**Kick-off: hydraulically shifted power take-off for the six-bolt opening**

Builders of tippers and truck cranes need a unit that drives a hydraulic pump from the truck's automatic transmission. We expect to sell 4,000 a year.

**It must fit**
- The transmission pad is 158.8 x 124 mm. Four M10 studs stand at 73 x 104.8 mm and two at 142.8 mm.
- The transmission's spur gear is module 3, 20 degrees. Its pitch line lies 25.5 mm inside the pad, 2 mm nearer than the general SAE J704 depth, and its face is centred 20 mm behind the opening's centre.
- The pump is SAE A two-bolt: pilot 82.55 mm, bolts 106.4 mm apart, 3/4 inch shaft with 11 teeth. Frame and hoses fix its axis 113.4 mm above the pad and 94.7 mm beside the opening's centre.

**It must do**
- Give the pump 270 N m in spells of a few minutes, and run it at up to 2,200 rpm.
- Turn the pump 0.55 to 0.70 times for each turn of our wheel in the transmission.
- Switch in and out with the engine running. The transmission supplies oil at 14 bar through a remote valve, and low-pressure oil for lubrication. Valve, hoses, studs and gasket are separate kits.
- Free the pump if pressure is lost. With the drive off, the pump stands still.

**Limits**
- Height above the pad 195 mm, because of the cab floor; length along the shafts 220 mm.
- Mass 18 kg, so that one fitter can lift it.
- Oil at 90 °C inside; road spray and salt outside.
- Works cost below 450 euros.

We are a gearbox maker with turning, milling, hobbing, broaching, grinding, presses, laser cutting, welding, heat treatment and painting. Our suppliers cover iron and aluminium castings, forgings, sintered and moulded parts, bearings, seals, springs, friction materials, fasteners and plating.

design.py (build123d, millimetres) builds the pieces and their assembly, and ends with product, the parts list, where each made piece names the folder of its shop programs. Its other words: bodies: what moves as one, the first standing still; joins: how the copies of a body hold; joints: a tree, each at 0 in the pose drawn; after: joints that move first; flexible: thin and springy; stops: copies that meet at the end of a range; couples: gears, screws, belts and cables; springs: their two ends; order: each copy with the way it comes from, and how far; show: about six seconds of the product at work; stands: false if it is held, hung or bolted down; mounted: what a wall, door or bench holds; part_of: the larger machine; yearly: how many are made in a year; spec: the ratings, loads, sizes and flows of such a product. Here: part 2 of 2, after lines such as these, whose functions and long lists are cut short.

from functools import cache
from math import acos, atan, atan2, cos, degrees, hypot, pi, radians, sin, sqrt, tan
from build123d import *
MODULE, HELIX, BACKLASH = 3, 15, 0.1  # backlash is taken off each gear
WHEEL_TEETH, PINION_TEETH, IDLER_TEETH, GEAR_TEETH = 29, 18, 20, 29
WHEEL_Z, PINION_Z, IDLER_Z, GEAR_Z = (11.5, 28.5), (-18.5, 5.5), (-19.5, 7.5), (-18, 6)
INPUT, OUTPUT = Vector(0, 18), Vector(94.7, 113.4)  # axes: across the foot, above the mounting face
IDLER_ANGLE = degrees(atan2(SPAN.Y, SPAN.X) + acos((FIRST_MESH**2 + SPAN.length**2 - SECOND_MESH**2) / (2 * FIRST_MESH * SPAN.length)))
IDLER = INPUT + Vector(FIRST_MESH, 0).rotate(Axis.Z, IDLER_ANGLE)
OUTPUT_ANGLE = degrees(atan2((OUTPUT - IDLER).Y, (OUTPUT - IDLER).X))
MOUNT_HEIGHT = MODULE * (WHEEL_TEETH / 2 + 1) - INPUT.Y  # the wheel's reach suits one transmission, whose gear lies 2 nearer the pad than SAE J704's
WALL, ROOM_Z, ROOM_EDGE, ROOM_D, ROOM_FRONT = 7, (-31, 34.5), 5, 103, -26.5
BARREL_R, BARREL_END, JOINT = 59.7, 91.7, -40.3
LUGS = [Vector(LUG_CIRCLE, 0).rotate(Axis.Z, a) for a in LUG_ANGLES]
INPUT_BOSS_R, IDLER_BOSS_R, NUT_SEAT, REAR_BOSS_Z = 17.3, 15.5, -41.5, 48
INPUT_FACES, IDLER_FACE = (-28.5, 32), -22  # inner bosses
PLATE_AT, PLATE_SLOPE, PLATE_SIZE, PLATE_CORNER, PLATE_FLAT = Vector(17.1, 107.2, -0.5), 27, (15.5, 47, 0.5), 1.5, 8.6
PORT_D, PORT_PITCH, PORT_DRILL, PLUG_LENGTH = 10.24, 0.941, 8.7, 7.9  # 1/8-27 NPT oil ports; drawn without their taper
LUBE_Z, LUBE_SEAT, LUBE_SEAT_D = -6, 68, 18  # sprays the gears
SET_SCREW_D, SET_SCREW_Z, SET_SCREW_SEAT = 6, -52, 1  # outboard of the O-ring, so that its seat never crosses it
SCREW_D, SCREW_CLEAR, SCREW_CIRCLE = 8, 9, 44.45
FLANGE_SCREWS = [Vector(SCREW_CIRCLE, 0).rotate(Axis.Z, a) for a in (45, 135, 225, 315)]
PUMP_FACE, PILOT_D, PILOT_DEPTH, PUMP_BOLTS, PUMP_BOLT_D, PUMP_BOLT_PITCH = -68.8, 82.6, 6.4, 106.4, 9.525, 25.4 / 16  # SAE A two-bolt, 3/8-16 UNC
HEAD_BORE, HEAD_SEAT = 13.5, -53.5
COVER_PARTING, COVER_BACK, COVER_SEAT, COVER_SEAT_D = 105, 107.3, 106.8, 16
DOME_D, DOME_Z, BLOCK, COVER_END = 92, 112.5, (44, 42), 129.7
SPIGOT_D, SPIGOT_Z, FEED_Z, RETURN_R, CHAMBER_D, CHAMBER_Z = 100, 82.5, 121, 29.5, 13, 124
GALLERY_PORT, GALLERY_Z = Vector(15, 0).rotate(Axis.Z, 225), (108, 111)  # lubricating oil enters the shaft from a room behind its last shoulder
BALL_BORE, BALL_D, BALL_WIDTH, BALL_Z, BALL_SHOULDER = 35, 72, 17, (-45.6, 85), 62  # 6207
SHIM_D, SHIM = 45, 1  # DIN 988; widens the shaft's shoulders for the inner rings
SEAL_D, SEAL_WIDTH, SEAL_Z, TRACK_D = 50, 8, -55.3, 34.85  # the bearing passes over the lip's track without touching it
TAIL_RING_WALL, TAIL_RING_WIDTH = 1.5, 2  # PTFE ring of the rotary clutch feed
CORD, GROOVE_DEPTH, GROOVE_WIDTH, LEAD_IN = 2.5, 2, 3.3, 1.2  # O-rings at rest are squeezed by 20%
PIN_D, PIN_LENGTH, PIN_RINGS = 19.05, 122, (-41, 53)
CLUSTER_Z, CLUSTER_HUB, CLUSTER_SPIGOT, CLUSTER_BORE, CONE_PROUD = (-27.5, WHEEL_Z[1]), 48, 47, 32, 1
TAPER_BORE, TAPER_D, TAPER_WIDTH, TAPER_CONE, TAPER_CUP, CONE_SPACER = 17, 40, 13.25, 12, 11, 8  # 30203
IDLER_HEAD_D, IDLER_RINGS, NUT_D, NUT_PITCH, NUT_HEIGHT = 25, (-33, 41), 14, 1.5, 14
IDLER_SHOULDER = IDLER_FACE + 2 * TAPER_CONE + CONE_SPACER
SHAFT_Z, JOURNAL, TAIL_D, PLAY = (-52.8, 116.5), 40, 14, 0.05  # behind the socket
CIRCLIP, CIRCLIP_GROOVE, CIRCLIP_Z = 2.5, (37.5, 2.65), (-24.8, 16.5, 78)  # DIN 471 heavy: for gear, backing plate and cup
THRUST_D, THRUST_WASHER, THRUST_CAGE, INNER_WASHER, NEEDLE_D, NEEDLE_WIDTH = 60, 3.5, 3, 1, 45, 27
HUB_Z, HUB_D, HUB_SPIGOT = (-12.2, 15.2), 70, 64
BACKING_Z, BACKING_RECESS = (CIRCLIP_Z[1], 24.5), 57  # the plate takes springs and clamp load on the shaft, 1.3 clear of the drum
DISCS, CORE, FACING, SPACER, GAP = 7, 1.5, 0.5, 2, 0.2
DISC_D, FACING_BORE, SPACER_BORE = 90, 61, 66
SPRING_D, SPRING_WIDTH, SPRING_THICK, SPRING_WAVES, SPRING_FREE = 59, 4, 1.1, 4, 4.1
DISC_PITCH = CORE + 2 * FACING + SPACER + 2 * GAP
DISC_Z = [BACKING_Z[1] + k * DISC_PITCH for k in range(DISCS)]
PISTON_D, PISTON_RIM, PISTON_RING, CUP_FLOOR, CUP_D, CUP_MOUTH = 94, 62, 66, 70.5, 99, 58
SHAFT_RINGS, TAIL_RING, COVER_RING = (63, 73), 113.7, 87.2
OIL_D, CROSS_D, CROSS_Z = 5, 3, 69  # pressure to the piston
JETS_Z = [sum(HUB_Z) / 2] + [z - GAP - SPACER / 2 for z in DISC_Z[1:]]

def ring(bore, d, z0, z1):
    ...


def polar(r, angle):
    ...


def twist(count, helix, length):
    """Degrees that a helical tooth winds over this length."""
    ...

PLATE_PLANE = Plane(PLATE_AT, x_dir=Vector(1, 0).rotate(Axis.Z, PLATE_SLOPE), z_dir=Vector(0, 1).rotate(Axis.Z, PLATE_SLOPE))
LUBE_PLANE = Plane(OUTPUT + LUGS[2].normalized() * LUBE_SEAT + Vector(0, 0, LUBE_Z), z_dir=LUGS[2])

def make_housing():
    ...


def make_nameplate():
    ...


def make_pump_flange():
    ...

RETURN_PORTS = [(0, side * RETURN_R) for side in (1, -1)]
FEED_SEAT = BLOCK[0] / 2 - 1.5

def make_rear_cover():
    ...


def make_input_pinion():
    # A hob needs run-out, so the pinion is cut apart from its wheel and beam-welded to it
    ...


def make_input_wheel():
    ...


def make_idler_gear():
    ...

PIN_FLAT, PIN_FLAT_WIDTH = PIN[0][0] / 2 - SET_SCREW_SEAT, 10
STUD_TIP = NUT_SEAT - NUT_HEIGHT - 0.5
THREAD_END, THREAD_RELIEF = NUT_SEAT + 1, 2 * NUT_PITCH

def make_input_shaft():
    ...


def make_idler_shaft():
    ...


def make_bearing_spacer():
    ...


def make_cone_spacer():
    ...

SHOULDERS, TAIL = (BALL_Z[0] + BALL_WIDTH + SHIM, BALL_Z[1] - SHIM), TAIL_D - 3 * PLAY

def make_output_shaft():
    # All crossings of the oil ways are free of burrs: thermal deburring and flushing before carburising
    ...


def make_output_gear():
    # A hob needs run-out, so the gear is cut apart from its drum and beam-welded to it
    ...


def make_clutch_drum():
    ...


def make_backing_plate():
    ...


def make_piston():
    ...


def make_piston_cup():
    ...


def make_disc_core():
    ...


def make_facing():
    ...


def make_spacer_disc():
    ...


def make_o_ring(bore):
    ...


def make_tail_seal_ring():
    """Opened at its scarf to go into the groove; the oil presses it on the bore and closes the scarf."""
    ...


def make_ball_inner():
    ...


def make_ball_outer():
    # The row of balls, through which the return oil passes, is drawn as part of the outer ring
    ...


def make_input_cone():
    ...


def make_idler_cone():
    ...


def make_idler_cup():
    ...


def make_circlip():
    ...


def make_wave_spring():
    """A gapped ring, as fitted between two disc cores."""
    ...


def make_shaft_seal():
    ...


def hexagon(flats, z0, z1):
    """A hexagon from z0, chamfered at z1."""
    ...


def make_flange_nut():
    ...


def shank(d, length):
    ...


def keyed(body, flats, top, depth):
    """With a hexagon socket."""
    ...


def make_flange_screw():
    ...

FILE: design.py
def make_cover_screw():
    return shank(SCREW_D, 30) + hexagon(13, 0, 5.3)


def make_set_screw():
    return keyed(shank(SET_SCREW_D, 8), 3, 0, 3.5)


def make_pipe_plug():
    return keyed(shank(PORT_D, PLUG_LENGTH), 4.76, 0, 4)

# ---------------------------------------------------------------- assembly
UNIT = Plane((0, 0, MOUNT_HEIGHT), x_dir=(0, 1, 0), z_dir=(1, 0, 0)).location


def on(axis, z=0, turn=0, flip=False):
    """A place on one of the three axes; flip points the piece's z to the front."""
    return UNIT * Pos(axis.X, axis.Y, z) * Rot(0, 0, turn) * Rot(180 * flip, 0, 0)


def point(axis, z=0, aside=0):
    return [z, axis.X + aside, axis.Y + MOUNT_HEIGHT]


# Teeth meet gaps on both lines of centres
PINION_TURN = IDLER_ANGLE - twist(PINION_TEETH, HELIX, GEAR_Z[0] - PINION_Z[0])
IDLER_TOOTH = IDLER_ANGLE + 180 + 180 / IDLER_TEETH
IDLER_TURN = IDLER_TOOTH + twist(IDLER_TEETH, HELIX, GEAR_Z[0] - IDLER_Z[0])
GEAR_TURN = OUTPUT_ANGLE + 180 + ((OUTPUT_ANGLE - IDLER_TOOTH) * IDLER_TEETH - 180) / GEAR_TEETH
THRUST_Z = CIRCLIP_Z[0] + CIRCLIP

if __name__ == "__main__":
    core, facing, spacer_disc, wave_spring = make_disc_core(), make_facing(), make_spacer_disc(), make_wave_spring()
    inner, outer, input_cone, idler_cone, idler_cup = make_ball_inner(), make_ball_outer(), make_input_cone(), make_idler_cone(), make_idler_cup()
    circlip, washer, flange_screw, cover_screw = make_circlip(), ring(JOURNAL, THRUST_D, 0, THRUST_WASHER), make_flange_screw(), make_cover_screw()
    pin_ring, shaft_ring, shim = make_o_ring(18), make_o_ring(35), ring(BALL_BORE + 0.1, SHIM_D, 0, SHIM)
    assembly = Compound(children=[
        UNIT * make_housing(),  # Housing-1
        UNIT * PLATE_PLANE.location * make_nameplate(),  # Nameplate-1
        on(OUTPUT) * make_pump_flange(),  # Pump flange-1
        on(OUTPUT, SEAL_Z) * make_shaft_seal(),  # Shaft seal-1
        on(OUTPUT, JOINT + GROOVE_DEPTH / 2) * make_o_ring(BALL_D),  # Flange O-ring-1
        *[on(OUTPUT + at, HEAD_SEAT, 30, True) * flange_screw for at in FLANGE_SCREWS],  # Flange screw
        on(OUTPUT) * make_rear_cover(),  # Rear cover-1
        on(OUTPUT, COVER_RING) * make_o_ring(96),  # Cover O-ring-1
        *[on(OUTPUT + at, COVER_SEAT, 30) * cover_screw for at in LUGS],  # Cover screw
        on(OUTPUT + RETURN_PORTS[1], DOME_Z) * make_pipe_plug(),  # Pipe plug-1
        on(INPUT, 0, PINION_TURN) * make_input_pinion(),  # Input pinion-1
        on(INPUT, 0, 90) * make_input_wheel(),  # Input wheel-1
        on(INPUT, 0, -90) * make_input_shaft(),  # Input shaft-1
        on(INPUT, CLUSTER_Z[0] - CONE_PROUD) * input_cone,  # Input cone-1
        on(INPUT, CLUSTER_Z[1] + CONE_PROUD, 0, True) * input_cone,  # Input cone-2
        on(INPUT, CLUSTER_Z[1] + CONE_PROUD) * make_bearing_spacer(),  # Bearing spacer-1
        *[on(INPUT, z) * pin_ring for z in PIN_RINGS],  # Input O-ring
        on(INPUT - Vector(0, PIN_FLAT + 8), SET_SCREW_Z) * Rot(90, 0, 0) * make_set_screw(),  # Set screw-1
        on(IDLER, 0, IDLER_TURN) * make_idler_gear(),  # Idler gear-1
        on(IDLER, 0, IDLER_ANGLE + 180) * make_idler_shaft(),  # Idler shaft-1
        on(IDLER, IDLER_FACE) * idler_cone,  # Idler cone-1
        on(IDLER, IDLER_SHOULDER, 0, True) * idler_cone,  # Idler cone-2
        on(IDLER, IDLER_FACE) * idler_cup,  # Idler cup-1
        on(IDLER, IDLER_SHOULDER, 0, True) * idler_cup,  # Idler cup-2
        on(IDLER, IDLER_FACE + TAPER_CONE) * make_cone_spacer(),  # Cone spacer-1
        on(IDLER, IDLER_RINGS[0]) * make_o_ring(16),  # Front idler O-ring-1
        on(IDLER, IDLER_RINGS[1]) * make_o_ring(24),  # Rear idler O-ring-1
        on(IDLER, NUT_SEAT, 30, True) * make_flange_nut(),  # Flange nut-1
        on(OUTPUT) * make_output_shaft(),  # Output shaft-1
        on(OUTPUT, TAIL_RING) * make_tail_seal_ring(),  # Tail seal ring-1
        *[on(OUTPUT, z) * shim for z in (SHOULDERS[0] - SHIM, SHOULDERS[1])],  # Shoulder shim
        *[on(OUTPUT, z) * inner for z in BALL_Z],  # Bearing inner ring
        *[on(OUTPUT, z) * outer for z in BALL_Z],  # Bearing outer ring
        *[on(OUTPUT, z) * circlip for z in CIRCLIP_Z],  # Snap ring
        *[on(OUTPUT, z) * washer for z in (THRUST_Z, HUB_Z[0] - THRUST_WASHER)],  # Thrust washer
        on(OUTPUT, THRUST_Z + THRUST_WASHER + PLAY) * ring(JOURNAL, THRUST_D, 0, THRUST_CAGE),  # Thrust bearing-1
        on(OUTPUT, HUB_Z[0] + 0.2) * ring(JOURNAL, NEEDLE_D, 0, NEEDLE_WIDTH),  # Needle cage-1
        on(OUTPUT, BACKING_Z[0] - INNER_WASHER) * ring(JOURNAL, THRUST_D, 0, INNER_WASHER),  # Inner washer-1
        on(OUTPUT, 0, GEAR_TURN) * make_output_gear(),  # Output gear-1
        on(OUTPUT) * make_clutch_drum(),  # Clutch drum-1
        on(OUTPUT) * make_backing_plate(),  # Backing plate-1
        *[on(OUTPUT, z + FACING) * core for z in DISC_Z],  # Disc core
        *[on(OUTPUT, z + back) * facing for z in DISC_Z for back in (0, FACING + CORE)],  # Facing
        *[on(OUTPUT, z - GAP - SPACER) * spacer_disc for z in DISC_Z[1:]],  # Spacer disc
        *[on(OUTPUT, z + FACING + CORE) * wave_spring for z in DISC_Z[:-1]],  # Wave spring
        on(OUTPUT) * make_piston(),  # Piston-1

        on(OUTPUT, PISTON_RING) * make_o_ring(89),  # Piston O-ring-1
        on(OUTPUT) * make_piston_cup(),  # Piston cup-1
        *[on(OUTPUT, z) * shaft_ring for z in SHAFT_RINGS],  # Shaft O-ring
    ])

X, FRONT, REAR, BELOW = [1, 0, 0], [-1, 0, 0], [1, 0, 0], [0, 0, -1]
TORQUE, INPUT_TORQUE, PRESSURE = 270, 200, 14  # intermittent N m at the output and from the transmission; bar at the clutch

CLAMP_FORCE = round(PRESSURE / 10 * pi / 4 * (PISTON_D**2 - JOURNAL**2))  # 8 kN; less springs and seals, 2.7 MPa on 12 faces: 345 N m at a friction of 0.1, 415 at 0.12
IRON, GEAR_STEEL = "cast iron", "case-hardening steel 16MnCr5"


def made(name, material, finish="steel", **more):
    return {name: {"folder": name.lower().replace(" ", "_"), "material": material, "finish": finish, **more}}


def o_ring(name, bore):
    return {name: {"bought": f"ORING {bore}x{CORD}", "material": "rubber NBR"}}


def thread(d, pitch, z0, z1, male=True):
    return [{"male": male, "d": d, "pitch": pitch, "from": [0, 0, z0], "to": [0, 0, z1]}]


def disc(k):
    """Friction disc k, counted from the backing plate."""
    return [f"Disc core-{k}", f"Facing-{2 * k - 1}", f"Facing-{2 * k}"]


def disc_body(k):
    return {1: "output shaft", DISCS: "piston"}.get(k, f"friction disc {k}")


def put(*copies, way=REAR, travel=100):
    return {"put": list(copies), "from": way, "travel": travel}


def out_of_mesh(angle, length):
    """Away from the next gear, then down through the foot."""
    return [[0, *polar(-length, radians(angle))], [0, 0, -100]]


# How far each disc and the piston slide as the pack is clamped, from the backing plate to the rear
CLAMPED = {name: round(GAP * (n + 1), 2) for n, name in enumerate(name for k in range(1, DISCS) for name in (f"spacer disc {k}", disc_body(k + 1)))}


product = {
    "name": "Clutch-shift power take-off",
    "yearly": 4000,
    "part_of": "truck transmission",
    "stands": False,
    "mounted": ["Housing-1"],
    "pieces": {
        **made("Housing", IRON, "light grey paint"), **made("Pump flange", IRON, "light grey paint"), **made("Rear cover", IRON, "light grey paint"),
        **made("Nameplate", "aluminium 5052-H32", "aluminium"),
        **made("Input pinion", GEAR_STEEL), **made("Input wheel", GEAR_STEEL), **made("Idler gear", GEAR_STEEL), **made("Output gear", GEAR_STEEL),
        **made("Clutch drum", GEAR_STEEL), **made("Output shaft", GEAR_STEEL),
        **made("Input shaft", "alloy steel 42CrMo4"), **made("Idler shaft", "alloy steel 42CrMo4", threads=thread(NUT_D, NUT_PITCH, STUD_TIP, THREAD_END)),
        **made("Bearing spacer", "steel C45"), **made("Cone spacer", "steel C45"),
        **made("Piston", "aluminium 6061-T6", "aluminium"), **made("Piston cup", "steel C45"), **made("Backing plate", "steel C45"),
        **made("Disc core", "steel C45"), **made("Spacer disc", "steel C45"),
        **made("Facing", "card", "#7a5a34 card"),  # wet friction paper, sold impregnated and cured; it is hot-bonded between flat platens
        "Wave spring": {"bought": f"gap-type wave spring {SPRING_D} x {SPRING_D - 2 * SPRING_WIDTH} x {SPRING_THICK}, {SPRING_WAVES} waves, free height {SPRING_FREE}",
                        "material": "spring steel", "finish": "blackened steel", "flexible": True},
        "Bearing inner ring": {"bought": "ball bearing 6207, 35 x 72 x 17", "material": "bearing steel 100Cr6", "finish": "steel"},
        "Bearing outer ring": {"bought": "ball bearing 6207, 35 x 72 x 17", "material": "bearing steel 100Cr6", "finish": "steel"},
        "Input cone": {"bought": "tapered roller bearing cone LM11949", "material": "bearing steel 100Cr6", "finish": "steel"},
        "Idler cone": {"bought": "tapered roller bearing 30203, 17 x 40 x 13.25", "material": "bearing steel 100Cr6", "finish": "steel"},
        "Idler cup": {"bought": "tapered roller bearing 30203, 17 x 40 x 13.25", "material": "bearing steel 100Cr6", "finish": "steel"},
        "Needle cage": {"bought": "needle roller cage K 40 x 45 x 27", "material": "bearing steel 100Cr6", "finish": "steel"},
        "Thrust bearing": {"bought": "needle thrust bearing AXK 4060", "material": "bearing steel 100Cr6", "finish": "steel"},
        "Thrust washer": {"bought": "bearing washer LS 4060", "material": "bearing steel 100Cr6", "finish": "steel"},
        "Inner washer": {"bought": "thrust washer AS 4060", "material": "spring steel", "finish": "steel"},
        "Snap ring": {"bought": "circlip DIN 471 40 x 2.5", "material": "spring steel", "finish": "blackened steel"},
        "Shoulder shim": {"bought": f"shim ring DIN 988 {BALL_BORE} x {SHIM_D} x {SHIM}", "material": "spring steel", "finish": "steel"},
        "Tail seal ring": {"bought": f"scarf-cut PTFE seal ring {TAIL_D} x {TAIL_D - 2 * TAIL_RING_WALL:g} x {TAIL_RING_WIDTH}", "material": "PTFE", "finish": "black plastic", "flexible": True},
        "Shaft seal": {"bought": "single-lip radial shaft seal 35 x 50 x 8", "material": "rubber NBR", "finish": "black rubber"},
        **o_ring("Flange O-ring", BALL_D), **o_ring("Cover O-ring", 96), **o_ring("Input O-ring", 18), **o_ring("Front idler O-ring", 16),
        **o_ring("Rear idler O-ring", 24), **o_ring("Piston O-ring", 89), **o_ring("Shaft O-ring", 35),
        # All screws carry a thread-locking patch
        # Those under the truck's road spray are coated with zinc flake to ISO 10683, 480 h in salt spray; the set screw lies shut in under the foot's gasket
        "Flange screw": {"bought": "ISO4762 M8x25", "finish": "zinc flake steel"},
        "Cover screw": {"bought": "ISO4017 M8x30", "finish": "zinc flake steel"},
        "Set screw": {"bought": "ISO4026 M6x8"},
        # Nut and pipe plug are bought zinc plated; after assembly they and the fixed shafts' ends are brushed with the castings' paint
        "Flange nut": {"bought": "serrated flange nut DIN 6923 M14 x 1.5", "material": "steel", "finish": "light grey paint", "threads": thread(NUT_D, NUT_PITCH, 0, NUT_HEIGHT, False)},
        "Pipe plug": {"bought": "socket pipe plug 1/8-27 NPT", "material": "steel", "finish": "light grey paint", "threads": thread(PORT_D, PORT_PITCH, 0, -PLUG_LENGTH)},
    },
    "bodies": {
        "housing": ["Housing-1"],
        "input cluster": ["Input pinion-1", "Input wheel-1"],
        "idler": ["Idler gear-1", "Idler cup-1", "Idler cup-2"],
        # The two roller cages turn at about half the speed between gear and shaft
        "output gear": ["Output gear-1", "Clutch drum-1", "Needle cage-1", "Thrust washer-2", "Thrust bearing-1"],
        # Cup and piston are turned only by their seals; the end discs float on the spline, sprung against backing plate and piston
        "output shaft": ["Output shaft-1", "Bearing inner ring-1", "Bearing inner ring-2", "Shoulder shim-1", "Shoulder shim-2", "Snap ring-1", "Snap ring-2", "Snap ring-3",
                         "Thrust washer-1", "Inner washer-1", "Backing plate-1", "Piston cup-1", "Shaft O-ring-1", "Shaft O-ring-2", "Tail seal ring-1", *disc(1)],
        "piston": ["Piston-1", "Piston O-ring-1", *disc(DISCS)],
        **{disc_body(k): disc(k) for k in range(2, DISCS)},
        **{f"spacer disc {k}": [f"Spacer disc-{k}"] for k in range(1, DISCS)},
    },
    "joins": [
        ["Nameplate-1", "Housing-1", "glue"], ["Shaft seal-1", "Pump flange-1", "press"],
        ["Input wheel-1", "Input pinion-1", "weld"], ["Clutch drum-1", "Output gear-1", "weld"],  # flush electron-beam welds, before carburising
        *[[f"Snap ring-{k}", "Output shaft-1", "snap"] for k in (1, 2, 3)],
        *[[f"Idler cup-{k}", "Idler gear-1", "press"] for k in (1, 2)],
        *[[f"Bearing inner ring-{k}", "Output shaft-1", "press"] for k in (1, 2)],
        *[[face, disc(k)[0], "glue"] for k in range(1, DISCS + 1) for face in disc(k)[1:]],
    ],
    "joints": [
        {"name": "input", "type": "hinge", "on": "housing", "moves": "input cluster", "at": point(INPUT), "axis": X},
        {"name": "idler", "type": "hinge", "on": "housing", "moves": "idler", "at": point(IDLER), "axis": X},
        {"name": "gear", "type": "hinge", "on": "housing", "moves": "output gear", "at": point(OUTPUT), "axis": X},
        {"name": "output", "type": "hinge", "on": "housing", "moves": "output shaft", "at": point(OUTPUT), "axis": X},
        # All gaps close together under the piston, and a worn pack takes more stroke
        *[{"name": name, "type": "slide", "on": "output gear" if "spacer" in name else "output shaft", "moves": name, "at": point(OUTPUT, DISC_Z[0] + (k + 1) * DISC_PITCH / 2),
           "axis": FRONT, "range": [0, CLAMPED[name]], "after": dict(list(CLAMPED.items())[:k])} for k, name in enumerate(CLAMPED)],
    ],
    "stops": [{"joint": "piston", "at": 0, "between": ["Piston-1", "Piston cup-1"]},
              {"joint": "piston", "at": CLAMPED["piston"], "between": [disc(DISCS)[1], f"Spacer disc-{DISCS - 1}"]}],
    "couples": [
        {"follows": "idler", "drive": "input", "ratio": -PINION_TEETH / IDLER_TEETH, "between": ["Idler gear-1", "Input pinion-1"]},
        {"follows": "gear", "drive": "idler", "ratio": -IDLER_TEETH / GEAR_TEETH, "between": ["Output gear-1", "Idler gear-1"]},
    ],
    "springs": [{"copy": f"Wave spring-{k}", "from": [disc_body(k), point(OUTPUT, DISC_Z[k - 1] + FACING + CORE)], "to": [disc_body(k + 1), point(OUTPUT, DISC_Z[k] + FACING)]} for k in range(1, DISCS)],
    "order": [
        put("Housing-1"),
        {"group": "output gear", "steps": [put("Output gear-1"), put("Clutch drum-1")]},
        *[{"group": f"disc {k}", "steps": [put(disc(k)[0]), put(disc(k)[1], way=FRONT), put(disc(k)[2])]} for k in range(1, DISCS + 1)],
        {"group": "piston", "steps": [put("Piston-1"), put("Piston O-ring-1"), put("Piston cup-1")]},
        {"group": "output shaft", "steps": [
            put("Output shaft-1"),
            *[put(copy, way=FRONT) for copy in ("Backing plate-1", "Snap ring-2", "Inner washer-1", "Needle cage-1", "@output gear", "Thrust washer-2", "Thrust bearing-1", "Thrust washer-1", "Snap ring-1")],
            put("@disc 1", travel=120),
            *[put(copy, travel=120) for k in range(1, DISCS) for copy in (f"Wave spring-{k}", f"Spacer disc-{k}", f"@disc {k + 1}")],
            put("Shaft O-ring-1"), put("Shaft O-ring-2"), put("@piston"), put("Snap ring-3"), put("Shoulder shim-1", way=FRONT), put("Shoulder shim-2"),
            put("Bearing inner ring-1", "Bearing outer ring-1", way=FRONT), put("Bearing inner ring-2", "Bearing outer ring-2"), put("Tail seal ring-1")]},
        put("@output shaft", travel=170),
        put("Flange O-ring-1", way=FRONT),
        {"group": "flange", "steps": [put("Pump flange-1"), put("Shaft seal-1")]},
        put("@flange", way=FRONT), put(*[f"Flange screw-{k}" for k in range(1, 5)], way=FRONT),
        {"group": "cover", "steps": [put("Rear cover-1"), put("Cover O-ring-1", way=FRONT), put("Pipe plug-1")]},
        put("@cover"), put(*[f"Cover screw-{k}" for k in range(1, 4)]),
        put("Front idler O-ring-1", "Input O-ring-1", way=FRONT), put("Rear idler O-ring-1", "Input O-ring-2"),
        {"group": "idler", "steps": [put("Idler gear-1"), put("Idler cup-1", "Idler cone-1", way=FRONT), put("Cone spacer-1"), put("Idler cup-2", "Idler cone-2")]},
        {"put": ["@idler"], "path": out_of_mesh(OUTPUT_ANGLE, 32)},
        put("Idler shaft-1", travel=170), put("Flange nut-1", way=FRONT),
        {"group": "cluster", "steps": [put("Input pinion-1"), put("Input wheel-1"), put("Input cone-1", way=FRONT), put("Input cone-2")]},
        {"put": ["@cluster"], "path": out_of_mesh(IDLER_ANGLE, 10)},
        put("Bearing spacer-1", way=BELOW), put("Input shaft-1", way=FRONT, travel=140), put("Set screw-1", way=BELOW),
        put("Nameplate-1", way=[0, -sin(radians(PLATE_SLOPE)), cos(radians(PLATE_SLOPE))]),
    ],
    "spec": {
        "size": [COVER_END - PUMP_FACE, 240.1, None], "grams": 16000,
        "mates": [["Pump flange-1", f"holes {PUMP_BOLTS}"], ["Rear cover-1", "1/8 NPT"], ["Housing-1", "1/8 NPT"]],
        "loads": [{"joint": "output", "newton_metres": TORQUE}, {"joint": "input", "newton_metres": INPUT_TORQUE}, {"in": "Piston cup-1", "bar": PRESSURE},
                  {"on": "Piston cup-1", "newtons": CLAMP_FORCE, "way": REAR}, {"on": "Backing plate-1", "newtons": CLAMP_FORCE, "way": FRONT}],
        # The work is done at the output shaft, behind the clamped clutch
        "work": [{"drive": "input", "by": "motor", "out": "gear", "travel": 360 * PINION_TEETH / GEAR_TEETH, "newtons": 1000 * TORQUE, "rated": 1000 * INPUT_TORQUE}],
        "flows": [
            {"of": "oil", "bar": PRESSURE, "in": point(OUTPUT, FEED_Z, FEED_SEAT - 2), "out": point(OUTPUT, CROSS_Z + 0.75, DISC_D / 3), "bore": 1},
            {"of": "oil", "bar": 0, "in": list((UNIT * LUBE_PLANE.location * Pos(0, 0, -5)).position), "out": list((UNIT * LUBE_PLANE.location * Pos(0, 0, ROOM_D / 2 + 4 - LUBE_SEAT)).position), "bore": 3},
            *[{"of": "oil", "bar": 0, "in": point(OUTPUT + GALLERY_PORT, COVER_END - 2), "out": point(OUTPUT, z, 1 - JOURNAL / 2), "bore": 1} for z in JETS_Z[:2]],
        ],
    },
    "show": [
        {"move": {"input": 290}, "seconds": 1.5, "steady": True},
        {"move": CLAMPED, "seconds": 0.7},
        {"move": {"input": 290 + 870, "output": 870 * PINION_TEETH / GEAR_TEETH}, "seconds": 3.5, "steady": True},
        {"move": dict.fromkeys(CLAMPED, 0), "seconds": 0.5},
    ],
}
